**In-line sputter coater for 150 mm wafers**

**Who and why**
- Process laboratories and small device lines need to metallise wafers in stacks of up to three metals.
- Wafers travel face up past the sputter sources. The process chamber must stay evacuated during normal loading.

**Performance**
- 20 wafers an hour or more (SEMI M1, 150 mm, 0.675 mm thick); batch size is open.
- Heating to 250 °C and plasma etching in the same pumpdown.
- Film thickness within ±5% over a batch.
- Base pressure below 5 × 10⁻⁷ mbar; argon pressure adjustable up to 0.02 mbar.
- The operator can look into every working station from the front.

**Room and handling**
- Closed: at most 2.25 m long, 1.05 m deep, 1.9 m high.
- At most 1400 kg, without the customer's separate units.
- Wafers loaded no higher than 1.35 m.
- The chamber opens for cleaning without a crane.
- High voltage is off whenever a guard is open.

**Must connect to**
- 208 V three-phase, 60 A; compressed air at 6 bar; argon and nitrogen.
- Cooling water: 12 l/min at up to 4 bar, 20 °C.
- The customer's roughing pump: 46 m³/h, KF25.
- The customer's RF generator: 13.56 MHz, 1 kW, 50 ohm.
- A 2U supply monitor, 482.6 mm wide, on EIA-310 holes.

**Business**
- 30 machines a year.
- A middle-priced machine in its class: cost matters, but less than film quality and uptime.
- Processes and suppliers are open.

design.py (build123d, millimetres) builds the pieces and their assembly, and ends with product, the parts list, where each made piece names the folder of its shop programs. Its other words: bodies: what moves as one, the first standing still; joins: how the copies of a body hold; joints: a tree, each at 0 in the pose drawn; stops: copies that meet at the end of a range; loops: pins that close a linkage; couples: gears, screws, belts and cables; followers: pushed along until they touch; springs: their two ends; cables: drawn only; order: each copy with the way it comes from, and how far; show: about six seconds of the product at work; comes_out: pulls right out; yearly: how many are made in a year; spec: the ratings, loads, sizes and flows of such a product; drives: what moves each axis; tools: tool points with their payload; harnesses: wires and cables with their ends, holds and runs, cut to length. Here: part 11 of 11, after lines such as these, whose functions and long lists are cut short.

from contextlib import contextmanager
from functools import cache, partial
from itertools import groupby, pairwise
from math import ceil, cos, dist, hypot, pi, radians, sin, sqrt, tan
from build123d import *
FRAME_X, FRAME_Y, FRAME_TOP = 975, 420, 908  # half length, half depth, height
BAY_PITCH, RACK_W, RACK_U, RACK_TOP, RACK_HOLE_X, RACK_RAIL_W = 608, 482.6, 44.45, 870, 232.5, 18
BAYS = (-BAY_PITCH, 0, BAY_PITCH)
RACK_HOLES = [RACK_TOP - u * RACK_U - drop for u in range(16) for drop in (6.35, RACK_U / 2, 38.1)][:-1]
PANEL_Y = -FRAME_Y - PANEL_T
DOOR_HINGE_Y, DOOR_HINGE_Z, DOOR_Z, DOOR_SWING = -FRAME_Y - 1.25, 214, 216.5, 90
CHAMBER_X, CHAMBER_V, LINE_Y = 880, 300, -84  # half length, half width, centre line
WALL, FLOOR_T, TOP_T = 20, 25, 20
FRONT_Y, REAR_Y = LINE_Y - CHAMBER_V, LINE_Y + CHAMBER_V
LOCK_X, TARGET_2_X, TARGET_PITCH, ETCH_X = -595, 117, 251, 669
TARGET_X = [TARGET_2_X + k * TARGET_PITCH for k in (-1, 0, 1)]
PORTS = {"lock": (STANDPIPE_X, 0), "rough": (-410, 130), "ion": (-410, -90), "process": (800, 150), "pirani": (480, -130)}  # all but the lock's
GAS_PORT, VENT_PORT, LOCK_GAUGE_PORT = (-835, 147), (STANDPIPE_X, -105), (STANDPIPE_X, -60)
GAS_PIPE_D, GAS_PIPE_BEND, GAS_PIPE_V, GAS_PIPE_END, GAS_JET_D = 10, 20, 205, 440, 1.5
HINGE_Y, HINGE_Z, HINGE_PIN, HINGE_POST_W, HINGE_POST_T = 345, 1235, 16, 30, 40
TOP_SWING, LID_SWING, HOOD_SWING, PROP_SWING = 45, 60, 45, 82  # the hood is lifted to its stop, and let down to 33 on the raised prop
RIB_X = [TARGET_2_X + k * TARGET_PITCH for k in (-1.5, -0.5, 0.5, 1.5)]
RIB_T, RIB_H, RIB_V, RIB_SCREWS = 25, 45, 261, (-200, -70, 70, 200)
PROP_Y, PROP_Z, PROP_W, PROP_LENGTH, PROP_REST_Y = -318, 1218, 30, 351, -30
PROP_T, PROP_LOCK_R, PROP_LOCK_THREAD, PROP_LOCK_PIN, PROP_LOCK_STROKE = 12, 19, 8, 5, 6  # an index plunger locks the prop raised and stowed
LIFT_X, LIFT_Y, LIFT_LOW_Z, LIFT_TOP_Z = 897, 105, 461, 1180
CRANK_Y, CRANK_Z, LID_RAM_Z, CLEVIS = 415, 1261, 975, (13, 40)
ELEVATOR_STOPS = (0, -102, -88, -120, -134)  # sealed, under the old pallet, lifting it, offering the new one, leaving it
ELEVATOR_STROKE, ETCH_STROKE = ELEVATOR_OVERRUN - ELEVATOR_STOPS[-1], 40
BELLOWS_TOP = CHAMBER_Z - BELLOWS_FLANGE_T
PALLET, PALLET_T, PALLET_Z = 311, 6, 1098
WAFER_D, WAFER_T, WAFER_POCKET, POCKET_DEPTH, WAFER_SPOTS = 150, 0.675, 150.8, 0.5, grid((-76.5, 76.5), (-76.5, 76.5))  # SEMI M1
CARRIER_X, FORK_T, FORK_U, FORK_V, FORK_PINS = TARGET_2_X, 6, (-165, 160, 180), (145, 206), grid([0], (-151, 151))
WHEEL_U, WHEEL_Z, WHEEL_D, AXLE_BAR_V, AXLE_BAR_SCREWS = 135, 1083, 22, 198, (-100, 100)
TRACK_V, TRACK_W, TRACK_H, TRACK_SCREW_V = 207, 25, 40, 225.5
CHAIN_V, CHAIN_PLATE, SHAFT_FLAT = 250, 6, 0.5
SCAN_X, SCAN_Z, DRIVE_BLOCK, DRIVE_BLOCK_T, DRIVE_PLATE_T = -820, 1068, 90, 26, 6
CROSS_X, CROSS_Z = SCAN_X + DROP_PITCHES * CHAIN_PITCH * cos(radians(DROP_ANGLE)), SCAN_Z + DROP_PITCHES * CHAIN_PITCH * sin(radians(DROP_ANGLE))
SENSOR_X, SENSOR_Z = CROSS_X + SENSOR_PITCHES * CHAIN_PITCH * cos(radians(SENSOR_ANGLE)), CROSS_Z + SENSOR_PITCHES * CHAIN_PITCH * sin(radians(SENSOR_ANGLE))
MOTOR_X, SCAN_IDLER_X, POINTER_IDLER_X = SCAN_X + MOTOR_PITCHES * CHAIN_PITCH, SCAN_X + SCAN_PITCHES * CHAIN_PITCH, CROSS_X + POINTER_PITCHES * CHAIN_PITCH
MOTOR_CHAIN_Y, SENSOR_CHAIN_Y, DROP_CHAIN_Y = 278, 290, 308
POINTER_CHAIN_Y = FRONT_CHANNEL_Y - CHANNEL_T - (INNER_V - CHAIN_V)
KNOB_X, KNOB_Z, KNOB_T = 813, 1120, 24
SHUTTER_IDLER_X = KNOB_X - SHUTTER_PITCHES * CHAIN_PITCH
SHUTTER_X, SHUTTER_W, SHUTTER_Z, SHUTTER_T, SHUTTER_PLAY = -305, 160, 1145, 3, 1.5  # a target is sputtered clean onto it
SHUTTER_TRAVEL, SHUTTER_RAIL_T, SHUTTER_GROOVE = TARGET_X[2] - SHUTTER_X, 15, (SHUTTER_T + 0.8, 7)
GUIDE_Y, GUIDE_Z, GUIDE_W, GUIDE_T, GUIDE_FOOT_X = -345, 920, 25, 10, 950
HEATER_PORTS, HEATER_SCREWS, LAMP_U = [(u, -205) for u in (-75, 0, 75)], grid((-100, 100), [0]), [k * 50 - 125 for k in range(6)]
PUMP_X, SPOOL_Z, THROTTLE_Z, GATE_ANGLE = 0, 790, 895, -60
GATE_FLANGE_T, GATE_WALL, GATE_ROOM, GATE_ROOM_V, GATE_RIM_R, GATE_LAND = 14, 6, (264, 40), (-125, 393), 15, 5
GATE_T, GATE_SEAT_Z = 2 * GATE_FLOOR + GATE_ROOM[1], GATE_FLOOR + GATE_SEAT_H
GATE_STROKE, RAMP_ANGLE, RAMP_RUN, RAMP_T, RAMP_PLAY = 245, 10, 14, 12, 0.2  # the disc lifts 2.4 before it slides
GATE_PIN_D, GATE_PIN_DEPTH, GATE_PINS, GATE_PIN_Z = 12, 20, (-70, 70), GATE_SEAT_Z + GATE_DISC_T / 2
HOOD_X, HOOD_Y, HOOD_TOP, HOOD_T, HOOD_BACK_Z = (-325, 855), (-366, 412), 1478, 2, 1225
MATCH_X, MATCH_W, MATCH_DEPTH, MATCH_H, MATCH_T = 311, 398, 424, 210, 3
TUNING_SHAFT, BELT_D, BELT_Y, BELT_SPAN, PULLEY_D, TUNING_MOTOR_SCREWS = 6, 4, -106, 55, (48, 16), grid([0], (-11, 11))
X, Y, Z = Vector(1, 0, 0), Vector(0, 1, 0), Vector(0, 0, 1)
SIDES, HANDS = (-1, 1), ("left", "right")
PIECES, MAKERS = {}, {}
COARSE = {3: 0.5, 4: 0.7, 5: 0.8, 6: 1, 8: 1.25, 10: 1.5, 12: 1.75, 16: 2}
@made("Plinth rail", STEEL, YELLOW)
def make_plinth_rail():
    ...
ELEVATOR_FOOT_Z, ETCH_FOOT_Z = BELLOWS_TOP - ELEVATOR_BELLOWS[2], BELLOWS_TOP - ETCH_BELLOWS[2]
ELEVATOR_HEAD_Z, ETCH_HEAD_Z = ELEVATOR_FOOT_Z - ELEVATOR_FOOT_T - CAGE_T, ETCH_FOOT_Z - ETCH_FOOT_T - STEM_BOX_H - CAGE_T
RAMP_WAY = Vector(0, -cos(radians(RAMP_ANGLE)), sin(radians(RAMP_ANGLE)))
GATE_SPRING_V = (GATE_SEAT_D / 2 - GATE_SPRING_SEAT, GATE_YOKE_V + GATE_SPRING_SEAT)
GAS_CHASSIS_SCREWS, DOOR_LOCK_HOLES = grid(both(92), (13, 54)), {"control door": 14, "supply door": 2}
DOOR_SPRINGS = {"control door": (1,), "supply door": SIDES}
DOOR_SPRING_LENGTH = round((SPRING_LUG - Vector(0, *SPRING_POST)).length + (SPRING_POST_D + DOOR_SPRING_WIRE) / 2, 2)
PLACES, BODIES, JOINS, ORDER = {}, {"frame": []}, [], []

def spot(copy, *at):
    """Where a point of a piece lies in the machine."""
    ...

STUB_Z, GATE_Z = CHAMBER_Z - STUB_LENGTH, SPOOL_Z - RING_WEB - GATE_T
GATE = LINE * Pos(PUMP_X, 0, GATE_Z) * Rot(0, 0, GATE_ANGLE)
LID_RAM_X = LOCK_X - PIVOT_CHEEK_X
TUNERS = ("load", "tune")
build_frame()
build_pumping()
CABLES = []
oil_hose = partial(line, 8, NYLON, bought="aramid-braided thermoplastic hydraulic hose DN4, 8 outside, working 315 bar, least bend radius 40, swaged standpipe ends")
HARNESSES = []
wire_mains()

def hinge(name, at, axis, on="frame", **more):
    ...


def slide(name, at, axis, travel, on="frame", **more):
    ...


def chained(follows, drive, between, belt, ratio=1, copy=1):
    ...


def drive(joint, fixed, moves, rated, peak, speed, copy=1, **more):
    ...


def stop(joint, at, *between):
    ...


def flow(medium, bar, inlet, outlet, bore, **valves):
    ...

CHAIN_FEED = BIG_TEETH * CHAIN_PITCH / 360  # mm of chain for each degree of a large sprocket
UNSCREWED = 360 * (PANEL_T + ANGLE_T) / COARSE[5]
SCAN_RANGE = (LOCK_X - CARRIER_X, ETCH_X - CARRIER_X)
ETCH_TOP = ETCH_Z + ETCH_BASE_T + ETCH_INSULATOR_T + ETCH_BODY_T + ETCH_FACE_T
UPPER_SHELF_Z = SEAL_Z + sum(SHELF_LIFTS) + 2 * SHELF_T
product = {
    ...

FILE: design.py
    "pieces": PIECES,
    "bodies": BODIES,  # the pallets pass between shelves, fork and platform; each is listed where it lies
    "joins": JOINS,
    "joints": [
        slide("carrier", (CARRIER_X, LINE_Y + TRACK_V, WHEEL_Z), X, SCAN_RANGE, after={"elevator": ELEVATOR_STOPS[1]}),
        slide("elevator", (LOCK_X, LINE_Y, ELEVATOR_HEAD_Z), Z, (-ELEVATOR_STROKE, 0)),
        slide("etch", (ETCH_X, LINE_Y, ETCH_HEAD_Z), Z, (0, ETCH_STROKE), after={"carrier": SCAN_RANGE[1]}),
        slide("pallet", (CARRIER_X, LINE_Y, PALLET_Z), Z, (0, ETCH_TOP + ETCH_STROKE - PALLET_Z), "carrier", lifts_off=True),
        hinge("lid", (LOCK_X, HINGE_Y, HINGE_Z), -X, range=[0, LID_SWING]),
        hinge("lid barrel", (LID_RAM_X, HINGE_Y, LID_RAM_Z), X, range=[-6, 6]),
        slide("lid rod", (LID_RAM_X, CRANK_Y, CRANK_Z), Vector(0, CRANK_Y - HINGE_Y, CRANK_Z - LID_RAM_Z).normalized(), (-76, 1), "lid barrel"),
        hinge("top plate", (TARGET_2_X, HINGE_Y, HINGE_Z), -X, range=[0, TOP_SWING], after={"lid": LID_SWING}),
        *[joint for s, hand in zip(SIDES, HANDS) for joint in (
            hinge(hand + " lift barrel", (s * LIFT_X, LIFT_Y, LIFT_LOW_Z), X, range=[-3, 3]),
            slide(hand + " lift rod", (s * LIFT_X, LIFT_Y, LIFT_TOP_Z), Z, (-1, 199), hand + " lift barrel"))],
        hinge("hood", (TARGET_2_X, HINGE_Y, HINGE_Z), -X, "top plate", range=[0, HOOD_SWING], holds_by=["Hood prop-1", "Hood front frame-1"]),
        hinge("prop", (RIB_X[3] + RIB_T, PROP_Y, PROP_Z), X, "top plate", range=[0, PROP_SWING], after={"hood": HOOD_SWING, "prop lock": PROP_LOCK_STROKE},
              holds_by=["Prop lock pin-1", "Hinge arm-2"]),
        slide("prop lock", spot("Prop lock pin-1", 0, 0, 0), X, (0, PROP_LOCK_STROKE), "prop", holds_by=["Prop lock body-1", "Prop lock pin-1"]),
        hinge("scan shaft", (SCAN_X, REAR_Y, SCAN_Z), Y),
        hinge("scan motor", (MOTOR_X, REAR_Y, SCAN_Z), Y),
        hinge("scan idler", (SCAN_IDLER_X, LINE_Y + CHAIN_V, SCAN_Z), Y),
        hinge("cross shaft", (CROSS_X, 0, CROSS_Z), Y),
        hinge("position sensor", (SENSOR_X, SENSOR_CHAIN_Y, SENSOR_Z), Y),
        hinge("pointer idler", (POINTER_IDLER_X, POINTER_CHAIN_Y, CROSS_Z), Y),
        slide("pointer", (CARRIER_X, GUIDE_Y, GUIDE_Z), X, SCAN_RANGE),
        hinge("shutter knob", (KNOB_X, FRONT_Y, KNOB_Z), Y, range=[0, SHUTTER_TRAVEL / CHAIN_FEED], holds_by=["Shutter feedthrough housing-1", "Shutter feedthrough shaft-1"]),
        hinge("shutter idler", (SHUTTER_IDLER_X, LINE_Y - CHAIN_V, KNOB_Z), Y),
        slide("shutter", (SHUTTER_X, LINE_Y, SHUTTER_Z), X, (0, SHUTTER_TRAVEL)),
        hinge("throttle", (PUMP_X, LINE_Y, THROTTLE_Z), Y, range=[0, 90]),
        slide("gate", (PUMP_X, LINE_Y, GATE_Z + GATE_T / 2), GATE.y_axis.direction, (0, GATE_STROKE)),
        slide("gate disc", (PUMP_X, LINE_Y, GATE_Z + GATE_PIN_Z), RAMP_WAY.rotate(Axis.Z, GATE_ANGLE), (0, RAMP_RUN), "gate"),
        *[hinge(name + " capacitor", spot(f"Capacitor rotor-{k}", 0, 0, 0), Y, "hood", range=[0, 180]) for k, name in enumerate(TUNERS, 1)],
        *[hinge(name + " motor", spot(f"Tuning motor shaft-{k}", 0, 0, 0), Y, "hood") for k, name in enumerate(TUNERS, 1)],
        *[hinge(name, (x, DOOR_HINGE_Y, DOOR_HINGE_Z), X, range=[0, DOOR_SWING], after={f"{name} {hand} screw": UNSCREWED for hand in HANDS})
          for name, x in zip(DOOR_LOCK_HOLES, BAYS)],  # past centre at both stops
        *[{**hinge(f"{name} {hand} screw", (x + s * RACK_HOLE_X, PANEL_Y, RACK_HOLES[hole]), -Y, range=[0, UNSCREWED]), "type": "screw", "pitch": COARSE[5], "comes_out": True}
          for (name, hole), x in zip(DOOR_LOCK_HOLES.items(), BAYS) for s, hand in zip(SIDES, HANDS)],
    ],
    "loops": [
        {"between": ["lid rod", "lid"], "at": [LID_RAM_X, CRANK_Y, CRANK_Z], "axis": list(X)},
        *[{"between": [hand + " lift rod", "top plate"], "at": [s * LIFT_X, LIFT_Y, LIFT_TOP_Z], "axis": list(X)} for s, hand in zip(SIDES, HANDS)],
    ],
    "couples": [
        chained("scan shaft", "carrier", ["Large sprocket-1", "Chain clevis-2"], "Scan chain", ratio=1 / CHAIN_FEED),
        chained("scan idler", "scan shaft", ["Idler sprocket-1", "Large sprocket-1"], "Scan chain"),
        chained("scan motor", "scan shaft", ["Small sprocket-3", "Small sprocket-1"], "Motor chain"),
        chained("cross shaft", "scan shaft", ["Small sprocket-5", "Small sprocket-2"], "Drop chain"),
        chained("position sensor", "cross shaft", ["Small sprocket-6", "Small sprocket-4"], "Sensor chain"),
        chained("pointer idler", "cross shaft", ["Idler sprocket-2", "Large sprocket-2"], "Pointer chain"),
        chained("shutter idler", "shutter knob", ["Idler sprocket-3", "Large sprocket-3"], "Shutter chain"),
        *[chained(name + " motor", name + " capacitor", [f"Motor pulley-{k}", f"Capacitor pulley-{k}"], "Tuning belt", PULLEY_D[0] / PULLEY_D[1], k) for k, name in enumerate(TUNERS, 1)],
        chained("pointer", "cross shaft", ["Chain clevis-1", "Large sprocket-2"], "Pointer chain", ratio=CHAIN_FEED),
        chained("shutter", "shutter knob", ["Chain clevis-3", "Large sprocket-3"], "Shutter chain", ratio=CHAIN_FEED),
    ],
    "followers": [
        {"joint": "gate disc", "between": ["Gate disc-1", "Gate rim-1"], "toward": 1},
        {"joint": "pallet", "between": ["Pallet-2", "Etch face-1"], "toward": -1},
    ],
    "stops": [
        *[stop("elevator", at, "Elevator cylinder rod-1", "Elevator cylinder barrel-1") for at in (0, -ELEVATOR_STROKE)],
        stop("pallet", 0, "Pallet-2", "Carrier fork-1"),
        stop("hood", 0, "Hood-1", "Top plate-1"), stop("hood", HOOD_SWING, "Hood lug-1", "Stop pin-2"),
        stop("prop", 0, "Hood prop-1", "Stop pin-1"), stop("prop", PROP_SWING, "Hood prop-1", "Top plate-1"),
        stop("control door", 0, "Control door-1", "Rack rail-1"), stop("control door", DOOR_SWING, "Door stop pin-1", "Rack rail-1"),
        stop("supply door", 0, "Supply door-1", "Rack rail-3"), stop("supply door", DOOR_SWING, "Door stop pin-3", "Rack rail-3"),
    ],
    "springs": [
        *[{"copy": f"{name} bellows-1", "from": ["frame", [x, LINE_Y, BELLOWS_TOP]], "to": [name.lower(), [x, LINE_Y, z]]}
          for name, x, z in (("Elevator", LOCK_X, ELEVATOR_FOOT_Z), ("Etch", ETCH_X, ETCH_FOOT_Z))],
        *[{"copy": copy, "from": ["gate", list(spot(copy, 0, 0, 0))], "to": ["gate disc", list(spot(copy, 0, 0, GATE_SPRING_V[1] - GATE_SPRING_V[0]))]}
          for copy in ("Gate spring-1", "Gate spring-2")],
        *[{"copy": f"Door spring-{k}", "from": ["frame", list(spot(f"Door spring-{k}", 0, 0, 0))], "to": [door, list(spot(f"Door spring-{k}", 0, 0, DOOR_SPRING_LENGTH))]}
          for k, door in enumerate((door for door, sides in DOOR_SPRINGS.items() for _ in sides), 1)],
    ],
    # Oil at 60 bar (relief 70), air at 6 bar. Pilot check valves hold the three hydraulic axes.
    "drives": [
        drive("carrier", "Scan motor case", "Scan motor shaft", 220, 440, 125),
        drive("elevator", "Elevator cylinder barrel", "Elevator cylinder rod", 30100, 35100, 13, brake=True),
        drive("etch", "Etch cylinder barrel", "Etch cylinder rod", 1680, 1870, 20),
        drive("lid", "Lid cylinder barrel", "Lid cylinder rod", 150, 175, 15, brake=True),
        drive("top plate", "Lift cylinder barrel", "Lift cylinder rod", 2000, 2330, 6, brake=True),  # both cylinders
        drive("throttle", "Throttle actuator case", "Throttle actuator shaft", 4, 4, 90),
        drive("gate", "Gate cylinder barrel", "Gate cylinder rod", 1680, 1870, 110),
        *[drive(name + " capacitor", "Tuning motor case", "Tuning motor shaft", 0.5, 0.8, 60, k) for k, name in enumerate(TUNERS, 1)],  # the belt slips at the peak
    ],
    "tools": [
        {"on": "Pallet-2", "at": [CARRIER_X, LINE_Y, PALLET_Z + PALLET_T], "payload_kg": 3},
        {"on": "Pallet-1", "at": [LOCK_X, LINE_Y, UPPER_SHELF_Z + PALLET_T], "payload_kg": 3},
        {"on": "Etch face-1", "at": [ETCH_X, LINE_Y, ETCH_TOP], "payload_kg": 5},
    ],
    # 208 V three-phase, 60 A: inlet, main breaker, contactor, regulator and transformer, 16 mm2. Lamps: a 12 A fuse in each phase; oil pump: its breaker; both 1.5 mm2.
    # 120 V: a 6 A fuse, line filter, control breaker and control supply, 1.5 mm2; each front socket has a 2 A fuse, 0.75 mm2.
    # 24 V, 10 A: 1.5 mm2 on the control plate. What leaves it, in 0.25 and 0.5 mm2, has a 2 A fuse terminal or a short-proof output.
    # -700 V, 14 A: rectifier and target selector, a screened 4 mm2 cable to each cathode, 6 mm2 back from the chamber.
    # 13.56 MHz, 1 kW: the generator stands apart and plugs into the detector's jack; the RF returns by bellows, stem box and the coaxial cable's screen.
    "harnesses": HARNESSES,
    "cables": CABLES,
    "order": ORDER,
    "show": [
        {"move": {"lid": LID_SWING}, "seconds": 1},
        {"move": {"lid": 0, "gate": GATE_STROKE}, "seconds": 0.8},
        {"move": {"elevator": ELEVATOR_STOPS[1], "throttle": 80, "carrier": SCAN_RANGE[1]}, "seconds": 0.8},
        {"move": {"etch": ETCH_STROKE, "load capacitor": 110, "tune capacitor": 70}, "seconds": 0.4},
        {"move": {"etch": 0}, "seconds": 0.3},
        {"move": {"carrier": SCAN_RANGE[0]}, "seconds": 1.2},
        {"move": {"gate": 0, "throttle": 0}, "seconds": 0.4},  # the chamber is vented for service
        {"move": {"lid": LID_SWING}, "seconds": 0.5},
        {"move": {"top plate": TOP_SWING}, "seconds": 1},
        {"move": {"carrier": SCAN_RANGE[1], "shutter knob": (TARGET_X[1] - SHUTTER_X) / CHAIN_FEED}, "seconds": 1.5},
        {"move": {"elevator": 0}, "seconds": 0.5},
    ],
    "spec": {
        "size": [2 * FRAME_X + 50, None, HOOD_TOP + MATCH_H],
        "grams": 1100000,  # estimate for the main frame with its oil, without roughing pump, compressor and RF generator
        "volts": 208, "watts": 16000, "mbar": 4e-7, "bake_c": 80, "wafer": WAFER_D, "meets": ["Ar plasma"],
        "hot": {f"Heater lamp-{k + 1}": 600 for k in range(len(LAMP_U))},  # the quartz envelopes
        "vacuum": ["Chamber floor-1", "Front wall-1", "Rear wall-1", "End wall-1", "End wall-2", "Top plate-1", "Lid dome-1", "Lid flange-1", "Pump spool-1", "Seal plate-1",
                   "Gate wall-1", "Gate wall-2", "Gate rim-1", "Gate bonnet-1"],
        "flows": [
            *[flow("water", 4, (f"Water tube-{2 * k + 1}", 0, 0, 20), (f"Water tube-{2 * k + 2}", 0, 0, 20), 6) for k in range(len(TARGET_X))],
            flow("water", 4, ("Etch tube-1", 0, 0, 5), ("Etch tube-2", 0, 0, 5), 3),
            flow("argon", 0.1, ("Chamber floor-1", *GAS_PORT, FLOOR_T - 3), ("Gas pipe-1", TARGET_X[-1], GAS_PIPE_V, GAS_PIPE_D / 2), 4),
            flow("vacuum", 1, ("Gate flange-2", 0, 0, GATE_FLANGE_T), ("Gate flange-1", 0, 0, GATE_FLANGE_T), 200, open={"gate": GATE_STROKE}, shut={"gate": 0}),
        ],
        "loads": [  # the atmosphere on the vented lock's floor, and on the shut gate
            {"on": "Seal plate-1", "newtons": 13400, "way": [0, 0, -1]},
            {"on": "Gate disc-1", "newtons": 3900, "way": [0, 0, -1]},
            {"in": "Cathode body-1", "bar": 4},
        ],
        "mates": [
            *[[copy, "ISO-F200 flange", [PUMP_X, LINE_Y, z], [0, 0, -1]] for copy, z in (("Pump flange-1", SPOOL_Z), ("Gate flange-1", GATE_Z))],
            *[[f"Port stub-{k}", "KF25 flange", [x, LINE_Y + v, STUB_Z], [0, 0, -1]] for k, (x, v) in enumerate(PORTS.values(), 1)],
            ["Pallet-1", "wafer pocket 150", [LOCK_X + WAFER_SPOTS[0][0], LINE_Y + WAFER_SPOTS[0][1], UPPER_SHELF_Z + PALLET_T - POCKET_DEPTH], [0, 0, 1]],
        ],
    },
}


def copies(name):
    return [at * MAKERS[name]() for at in PLACES[name]]


if __name__ == "__main__":
    assembly = Compound(children=[
        *copies("Plinth rail"),  # Plinth rail
        *copies("Plinth end"),  # Plinth end
        *copies("Floor bearer"),  # Floor bearer
        *copies("Fan duct"),  # Fan duct
        *copies("Cable tray"),  # Cable tray
        *copies("Cable ladder"),  # Cable ladder
        *copies("Foot pad"),  # Foot pad
        *copies("Long sill"),  # Long sill
        *copies("End sill"),  # End sill
        *copies("Gusset"),  # Gusset
        *copies("Wire trough"),  # Wire trough
        *copies("Corner post"),  # Corner post
        *copies("Upright"),  # Upright
        *copies("End upright"),  # End upright
        *copies("Rack rail"),  # Rack rail
        *copies("Box shelf"),  # Box shelf
        *copies("Riser bracket"),  # Riser bracket
        *copies("Lift bracket"),  # Lift bracket
        *copies("Long top rail"),  # Long top rail
        *copies("End top rail"),  # End top rail
        *copies("Cross rail"),  # Cross rail
        *copies("Guide rest"),  # Guide rest
        *copies("Front channel"),  # Front channel
        *copies("Rear channel"),  # Rear channel
        *copies("Hinge post"),  # Hinge post
        *copies("Clip bar"),  # Clip bar
        *copies("Valance"),  # Valance
        *copies("Cover bracket"),  # Cover bracket
        *copies("Hinge bush"),  # Hinge bush
        *copies("Float bush"),  # Float bush
        *copies("Levelling foot"),  # Levelling foot
        *copies("Foot nut"),  # Foot nut
        *copies("Hinge switch tab"),  # Hinge switch tab
        *copies("Proximity switch"),  # Proximity switch
        *copies("Door switch tab"),  # Door switch tab
        *copies("Spring lug"),  # Spring lug
        *copies("Sensor box"),  # Sensor box
        *copies("Pan screw M4x8"),  # Pan screw M4x8
        *copies("Cable clip"),  # Cable clip
        *copies("Cable saddle"),  # Cable saddle
        *copies("Earth bar"),  # Earth bar
        *copies("Hex bolt M6x20"),  # Hex bolt M6x20
        *copies("Cover stud"),  # Cover stud
        *copies("Water riser"),  # Water riser
        *copies("Riser barb"),  # Riser barb
        *copies("Water valve"),  # Water valve
        *copies("Flow switch"),  # Flow switch
        *copies("Service panel"),  # Service panel
        *copies("Mains inlet"),  # Mains inlet
        *copies("Inlet nut"),  # Inlet nut
        *copies("Inlet valve"),  # Inlet valve
        *copies("Feedthrough nut"),  # Feedthrough nut
        *copies("Bulkhead"),  # Bulkhead
        *copies("Tube bulkhead"),  # Tube bulkhead
        *copies("Foreline header"),  # Foreline header
        *copies("Hose tail"),  # Hose tail
        *copies("Hose nipple"),  # Hose nipple
        *copies("Pan screw M5x10"),  # Pan screw M5x10
        *copies("Round socket"),  # Round socket
        *copies("Pan screw M3x6"),  # Pan screw M3x6
        *copies("Hex bolt M6x12"),  # Hex bolt M6x12
        *copies("Transformer fan"),  # Transformer fan
        *copies("Pan screw M4x10"),  # Pan screw M4x10
        *copies("Transformer core"),  # Transformer core
        *copies("Transformer coil"),  # Transformer coil
        *copies("Drip tray"),  # Drip tray
        *copies("Power pack"),  # Power pack
        *copies("Target selector"),  # Target selector
        *copies("Pan screw M5x8"),  # Pan screw M5x8
        *copies("Air regulator"),  # Air regulator
        *copies("Line filter"),  # Line filter
        *copies("Gas regulator"),  # Gas regulator
        *copies("Valve island"),  # Valve island
        *copies("Oil manifold"),  # Oil manifold
        *copies("Tube fitting"),  # Tube fitting
        *copies("Chamber floor"),  # Chamber floor
        *copies("Vent way plug"),  # Vent way plug
        *copies("Gas pipe"),  # Gas pipe
        *copies("End wall"),  # End wall
        *copies("Standpipe"),  # Standpipe
        *copies("Front wall"),  # Front wall
        *copies("Rear wall"),  # Rear wall
        *copies("Drive block"),  # Drive block
        *copies("Port stub"),  # Port stub
        *copies("Pump spool"),  # Pump spool
        *copies("Pump flange"),  # Pump flange
        *copies("Throttle boss"),  # Throttle boss
        *copies("Port seal"),  # Port seal
        *copies("Throttle actuator case"),  # Throttle actuator case
        *copies("Throttle actuator shaft"),  # Throttle actuator shaft
        *copies("Cap screw M5x16"),  # Cap screw M5x16
        *copies("Throttle vane"),  # Throttle vane
        *copies("Lock gauge"),  # Lock gauge
        *copies("Small flange ring"),  # Small flange ring
        *copies("Small flange seal"),  # Small flange seal
        *copies("Roughing valve"),  # Roughing valve
        *copies("Clamp half"),  # Clamp half
        *copies("Clamp fork half"),  # Clamp fork half
        *copies("Ion gauge"),  # Ion gauge
        *copies("Capacitance gauge"),  # Capacitance gauge
        *copies("Pirani gauge"),  # Pirani gauge
        *copies("Gas valve"),  # Gas valve
        *copies("Hex bolt M8x16"),  # Hex bolt M8x16
        *copies("Viewport glass"),  # Viewport glass
        *copies("Viewport cushion"),  # Viewport cushion
        *copies("Viewport ring"),  # Viewport ring
        *copies("Main seal"),  # Main seal
        *copies("Standpipe seal"),  # Standpipe seal
        *copies("Pump ring"),  # Pump ring
        *copies("Pump seal"),  # Pump seal
        *copies("Gate rim"),  # Gate rim
        *copies("Gate flange"),  # Gate flange
        *copies("Gate wall"),  # Gate wall
        *copies("Bonnet flange"),  # Bonnet flange
        *copies("Gate bonnet"),  # Gate bonnet
        *copies("Bonnet seal"),  # Bonnet seal
        *copies("Rod seal"),  # Rod seal
        *copies("Gate cylinder barrel"),  # Gate cylinder barrel
        *copies("Gate cylinder rod"),  # Gate cylinder rod
        *copies("Cap screw M6x16"),  # Cap screw M6x16
        *copies("Gate yoke"),  # Gate yoke
        *copies("Gate spring"),  # Gate spring
        *copies("Gate disc"),  # Gate disc
        *copies("Gate seal"),  # Gate seal
        *copies("Gate pin"),  # Gate pin
        *copies("Gate ramp"),  # Gate ramp
        *copies("Cap screw M6x30"),  # Cap screw M6x30
        *copies("Hex bolt M10x30"),  # Hex bolt M10x30
        *copies("Cryopump vessel"),  # Cryopump vessel
        *copies("Drive plate"),  # Drive plate
        *copies("Scan feedthrough housing"),  # Scan feedthrough housing
        *copies("Scan feedthrough shaft"),  # Scan feedthrough shaft
        *copies("Large sprocket"),  # Large sprocket
        *copies("Set screw M4x4"),  # Set screw M4x4
        *copies("Small sprocket"),  # Small sprocket
        *copies("Chain tensioner"),  # Chain tensioner
        *copies("Idler sprocket"),  # Idler sprocket
        *copies("Idler screw"),  # Idler screw
        *copies("Scan motor case"),  # Scan motor case
        *copies("Scan motor shaft"),  # Scan motor shaft
        *copies("Flange bearing housing"),  # Flange bearing housing
        *copies("Flange bearing insert"),  # Flange bearing insert
        *copies("Cross shaft"),  # Cross shaft
        *copies("Position potentiometer case"),  # Position potentiometer case
        *copies("Position potentiometer shaft"),  # Position potentiometer shaft
        *copies("Shutter feedthrough housing"),  # Shutter feedthrough housing
        *copies("Shutter feedthrough shaft"),  # Shutter feedthrough shaft
        *copies("Shutter knob"),  # Shutter knob
        *copies("Knob face"),  # Knob face
        *copies("Guide foot"),  # Guide foot
        *copies("Guide bar"),  # Guide bar
        *copies("Pointer slide"),  # Pointer slide
        *copies("Pointer"),  # Pointer
        *copies("Chain clevis"),  # Chain clevis
        *copies("Pan screw M3x8"),  # Pan screw M3x8
        *copies("Cap screw M6x40"),  # Cap screw M6x40
        *copies("Guide nut"),  # Guide nut
        *copies("Motor chain"),  # Motor chain
        *copies("Chain guard"),  # Chain guard
        *copies("Drop chain"),  # Drop chain
        *copies("Sensor chain"),  # Sensor chain
        *copies("Pointer chain"),  # Pointer chain
        *copies("Drive pin"),  # Drive pin
        *copies("Bellows flange"),  # Bellows flange
        *copies("Elevator bellows"),  # Elevator bellows
        *copies("Elevator rod"),  # Elevator rod
        *copies("Flange seal"),  # Flange seal
        *copies("Cap screw M6x20"),  # Cap screw M6x20
        *copies("Elevator post"),  # Elevator post
        *copies("Crosshead"),  # Crosshead
        *copies("Guide bush"),  # Guide bush
        *copies("Elevator cylinder barrel"),  # Elevator cylinder barrel
        *copies("Elevator cylinder rod"),  # Elevator cylinder rod
        *copies("Cage plate"),  # Cage plate
        *copies("Cap screw M10x40"),  # Cap screw M10x40
        *copies("Cap screw M8x35"),  # Cap screw M8x35
        *copies("Switch bar"),  # Switch bar
        *copies("Seal plate"),  # Seal plate
        *copies("Lock seal"),  # Lock seal
        *copies("Lower shelf spacer"),  # Lower shelf spacer
        *copies("Elevator shelf"),  # Elevator shelf
        *copies("Pallet pin"),  # Pallet pin
        *copies("Upper shelf spacer"),  # Upper shelf spacer
        *copies("Cap screw M6x65"),  # Cap screw M6x65
        *copies("Pallet"),  # Pallet
        *copies("Etch bellows"),  # Etch bellows
        *copies("Etch stem"),  # Etch stem
        *copies("Stem box"),  # Stem box
        *copies("Etch post"),  # Etch post
        *copies("Etch cylinder barrel"),  # Etch cylinder barrel
        *copies("Etch cylinder rod"),  # Etch cylinder rod
        *copies("Stem grommet"),  # Stem grommet
        *copies("Cable gland"),  # Cable gland
        *copies("Stem sleeve"),  # Stem sleeve
        *copies("Stem seal"),  # Stem seal
        *copies("Etch base"),  # Etch base
        *copies("Etch casing"),  # Etch casing
        *copies("Stem nut"),  # Stem nut
        *copies("Etch insulator"),  # Etch insulator
        *copies("Etch platform"),  # Etch platform
        *copies("Etch tube"),  # Etch tube
        *copies("Etch face"),  # Etch face
        *copies("Insulating bush"),  # Insulating bush
        *copies("RF clamp"),  # RF clamp
        *copies("Pan screw M4x16"),  # Pan screw M4x16
        *copies("Tube elbow"),  # Tube elbow
        *copies("Stem box cover"),  # Stem box cover
        *copies("Track post"),  # Track post
        *copies("Flake tray"),  # Flake tray
        *copies("Carrier fork"),  # Carrier fork
        *copies("Axle bar"),  # Axle bar
        *copies("Wheel axle"),  # Wheel axle
        *copies("Carrier wheel"),  # Carrier wheel
        *copies("Track rail"),  # Track rail
        *copies("Cap screw M6x100"),  # Cap screw M6x100
        *copies("Chain dog"),  # Chain dog
        *copies("Cap screw M5x20"),  # Cap screw M5x20
        *copies("Wafer"),  # Wafer
        *copies("Scan chain"),  # Scan chain
        *copies("Aperture shield"),  # Aperture shield
        *copies("Shutter"),  # Shutter
        *copies("Shutter rail"),  # Shutter rail
        *copies("Cap screw M5x25"),  # Cap screw M5x25
        *copies("Shutter chain"),  # Shutter chain
        *copies("Top plate"),  # Top plate
        *copies("Plate bar"),  # Plate bar
        *copies("Plate boss"),  # Plate boss
        *copies("Rib"),  # Rib
        *copies("Hinge arm"),  # Hinge arm
        *copies("Cap screw M8x55"),  # Cap screw M8x55
        *copies("Lift lug"),  # Lift lug
        *copies("Cap screw M8x20"),  # Cap screw M8x20
        *copies("Stop pin"),  # Stop pin
        *copies("Hood prop"),  # Hood prop
        *copies("Prop lock body"),  # Prop lock body
        *copies("Prop lock pin"),  # Prop lock pin
        *copies("Short pivot screw"),  # Short pivot screw
        *copies("Lid switch bracket"),  # Lid switch bracket
        *copies("Heater reflector"),  # Heater reflector
        *copies("Heater lamp"),  # Heater lamp
        *copies("Heater feedthrough"),  # Heater feedthrough
        *copies("Heater box"),  # Heater box
        *copies("Grommet"),  # Grommet
        *copies("Heater cut-out"),  # Heater cut-out
        *copies("Heater thermocouple"),  # Heater thermocouple
        *copies("Hood lock"),  # Hood lock
        *copies("Heater box lid"),  # Heater box lid
        *copies("Cathode seal"),  # Cathode seal
        *copies("Cathode insulator"),  # Cathode insulator
        *copies("Cathode body"),  # Cathode body
        *copies("Water tube"),  # Water tube
        *copies("Magnet yoke"),  # Magnet yoke
        *copies("Outer magnet"),  # Outer magnet
        *copies("Centre magnet"),  # Centre magnet
        *copies("Water guide"),  # Water guide
        *copies("Water seal"),  # Water seal
        *copies("Backing seal"),  # Backing seal
        *copies("Backing plate"),  # Backing plate
        *copies("Target"),  # Target
        *copies("Cap screw M5x50"),  # Cap screw M5x50
        *copies("Water elbow"),  # Water elbow
        *copies("Station divider"),  # Station divider
        *copies("Anode frame"),  # Anode frame
        *copies("Cathode box"),  # Cathode box
        *copies("Gland nut"),  # Gland nut
        *copies("Cathode box lid"),  # Cathode box lid
        *copies("Box latch"),  # Box latch
        *copies("Lift cylinder barrel"),  # Lift cylinder barrel
        *copies("Lift cylinder rod"),  # Lift cylinder rod
        *copies("Hood"),  # Hood
        *copies("Hood front frame"),  # Hood front frame
        *copies("Hood stiffener"),  # Hood stiffener
        *copies("Hood side post"),  # Hood side post
        *copies("Hood lock tongue"),  # Hood lock tongue
        *copies("Hood rear frame"),  # Hood rear frame
        *copies("Hood beam"),  # Hood beam
        *copies("Hood lug"),  # Hood lug
        *copies("Console panel"),  # Console panel
        *copies("Panel meter"),  # Panel meter
        *copies("Panel meter scale"),  # Panel meter scale
        *copies("Lit button"),  # Lit button
        *copies("Lit button lens"),  # Lit button lens
        *copies("Toggle switch"),  # Toggle switch
        *copies("Switch nut"),  # Switch nut
        *copies("Potentiometer"),  # Potentiometer
        *copies("Potentiometer nut"),  # Potentiometer nut
        *copies("Large knob"),  # Large knob
        *copies("Small knob"),  # Small knob
        *copies("Process timer"),  # Process timer
        *copies("Pull handle"),  # Pull handle
        *copies("Name plate"),  # Name plate
        *copies("Tall blank"),  # Tall blank
        *copies("Wide blank"),  # Wide blank
        *copies("Spare bay panel"),  # Spare bay panel
        *copies("Counter panel"),  # Counter panel
        *copies("Target counter"),  # Target counter
        *copies("Long mounting rail"),  # Long mounting rail
        *copies("Pan screw M4x5"),  # Pan screw M4x5
        *copies("Terminal strip"),  # Terminal strip
        *copies("Large gland"),  # Large gland
        *copies("Neutral block"),  # Neutral block
        *copies("Match pan"),  # Match pan
        *copies("Capacitor end"),  # Capacitor end
        *copies("Capacitor stator"),  # Capacitor stator
        *copies("Capacitor wiper"),  # Capacitor wiper
        *copies("Capacitor rotor"),  # Capacitor rotor
        *copies("Coil post"),  # Coil post
        *copies("Coil lug"),  # Coil lug
        *copies("Match coil"),  # Match coil
        *copies("Match partition"),  # Match partition
        *copies("Tuning motor case"),  # Tuning motor case
        *copies("Tuning motor shaft"),  # Tuning motor shaft
        *copies("Motor pulley"),  # Motor pulley
        *copies("Feedback potentiometer case"),  # Feedback potentiometer case
        *copies("Feedback potentiometer shaft"),  # Feedback potentiometer shaft
        *copies("Capacitor pulley"),  # Capacitor pulley
        *copies("Tuning belt"),  # Tuning belt
        *copies("Set screw M4x8"),  # Set screw M4x8
        *copies("Board spacer"),  # Board spacer
        *copies("Servo board"),  # Servo board
        *copies("Match back"),  # Match back
        *copies("RF detector"),  # RF detector
        *copies("Match side"),  # Match side
        *copies("Match lid"),  # Match lid
        *copies("Match front"),  # Match front
        *copies("Position meter"),  # Position meter
        *copies("Square button"),  # Square button
        *copies("Hinge pin"),  # Hinge pin
        *copies("Hinge circlip"),  # Hinge circlip
        *copies("Lid flange"),  # Lid flange
        *copies("Lid dome"),  # Lid dome
        *copies("Lid lug"),  # Lid lug
        *copies("Lid flag"),  # Lid flag
        *copies("Lid handle"),  # Lid handle
        *copies("Lid seal"),  # Lid seal
        *copies("Lid arm"),  # Lid arm
        *copies("Pivot cheek"),  # Pivot cheek
        *copies("Button screw M6x12"),  # Button screw M6x12
        *copies("Lid pin"),  # Lid pin
        *copies("Lid cylinder barrel"),  # Lid cylinder barrel
        *copies("Lid cylinder rod"),  # Lid cylinder rod
        *copies("Lid cylinder pivot"),  # Lid cylinder pivot
        *copies("Crank pin"),  # Crank pin
        *copies("Distribution case"),  # Distribution case
        *copies("Short mounting rail"),  # Short mounting rail
        *copies("Small contactor"),  # Small contactor
        *copies("Pump breaker"),  # Pump breaker
        *copies("Distribution end"),  # Distribution end
        *copies("Distribution panel"),  # Distribution panel
        *copies("Main breaker"),  # Main breaker
        *copies("Blanking plug"),  # Blanking plug
        *copies("Fuse holder"),  # Fuse holder
        *copies("Monitor front"),  # Monitor front
        *copies("Monitor keypad"),  # Monitor keypad
        *copies("Monitor display"),  # Monitor display
        *copies("Panel joiner"),  # Panel joiner
        *copies("Gas panel"),  # Gas panel
        *copies("Key switch"),  # Key switch
        *copies("Rocker"),  # Rocker
        *copies("Gauge panel"),  # Gauge panel
        *copies("Gauge readout"),  # Gauge readout
        *copies("Gauge readout display"),  # Gauge readout display
        *copies("Gas chassis"),  # Gas chassis
        *copies("Flow controller"),  # Flow controller
        *copies("Power strip panel"),  # Power strip panel
        *copies("Red button"),  # Red button
        *copies("Red lamp"),  # Red lamp
        *copies("Stop button"),  # Stop button
        *copies("Door hinge fixed leaf"),  # Door hinge fixed leaf
        *copies("Door hinge moving leaf"),  # Door hinge moving leaf
        *copies("Kick strip"),  # Kick strip
        *copies("Control door"),  # Control door
        *copies("Door cheek"),  # Door cheek
        *copies("Control plate"),  # Control plate
        *copies("Control breaker"),  # Control breaker
        *copies("Control supply"),  # Control supply
        *copies("Sequencer"),  # Sequencer
        *copies("Safety relay"),  # Safety relay
        *copies("Limit relay"),  # Limit relay
        *copies("Scan drive"),  # Scan drive
        *copies("Valve relay"),  # Valve relay
        *copies("Wire duct"),  # Wire duct
        *copies("Heat sink"),  # Heat sink
        *copies("Relay box"),  # Relay box
        *copies("Drive transistor"),  # Drive transistor
        *copies("Door stop pin"),  # Door stop pin
        *copies("Spring post"),  # Spring post
        *copies("Door spring"),  # Door spring
        *copies("Supply door"),  # Supply door
        *copies("Chassis plate"),  # Chassis plate
        *copies("DC regulator"),  # DC regulator
        *copies("Main contactor"),  # Main contactor
        *copies("Door blank"),  # Door blank
        *copies("Panel bracket"),  # Panel bracket
        *copies("Position panel"),  # Position panel
        *copies("Height lamp"),  # Height lamp
        *copies("Station lamp"),  # Station lamp
        *copies("Pier spacer"),  # Pier spacer
        *copies("Pier cover"),  # Pier cover
        *copies("Pier fin"),  # Pier fin
    ])
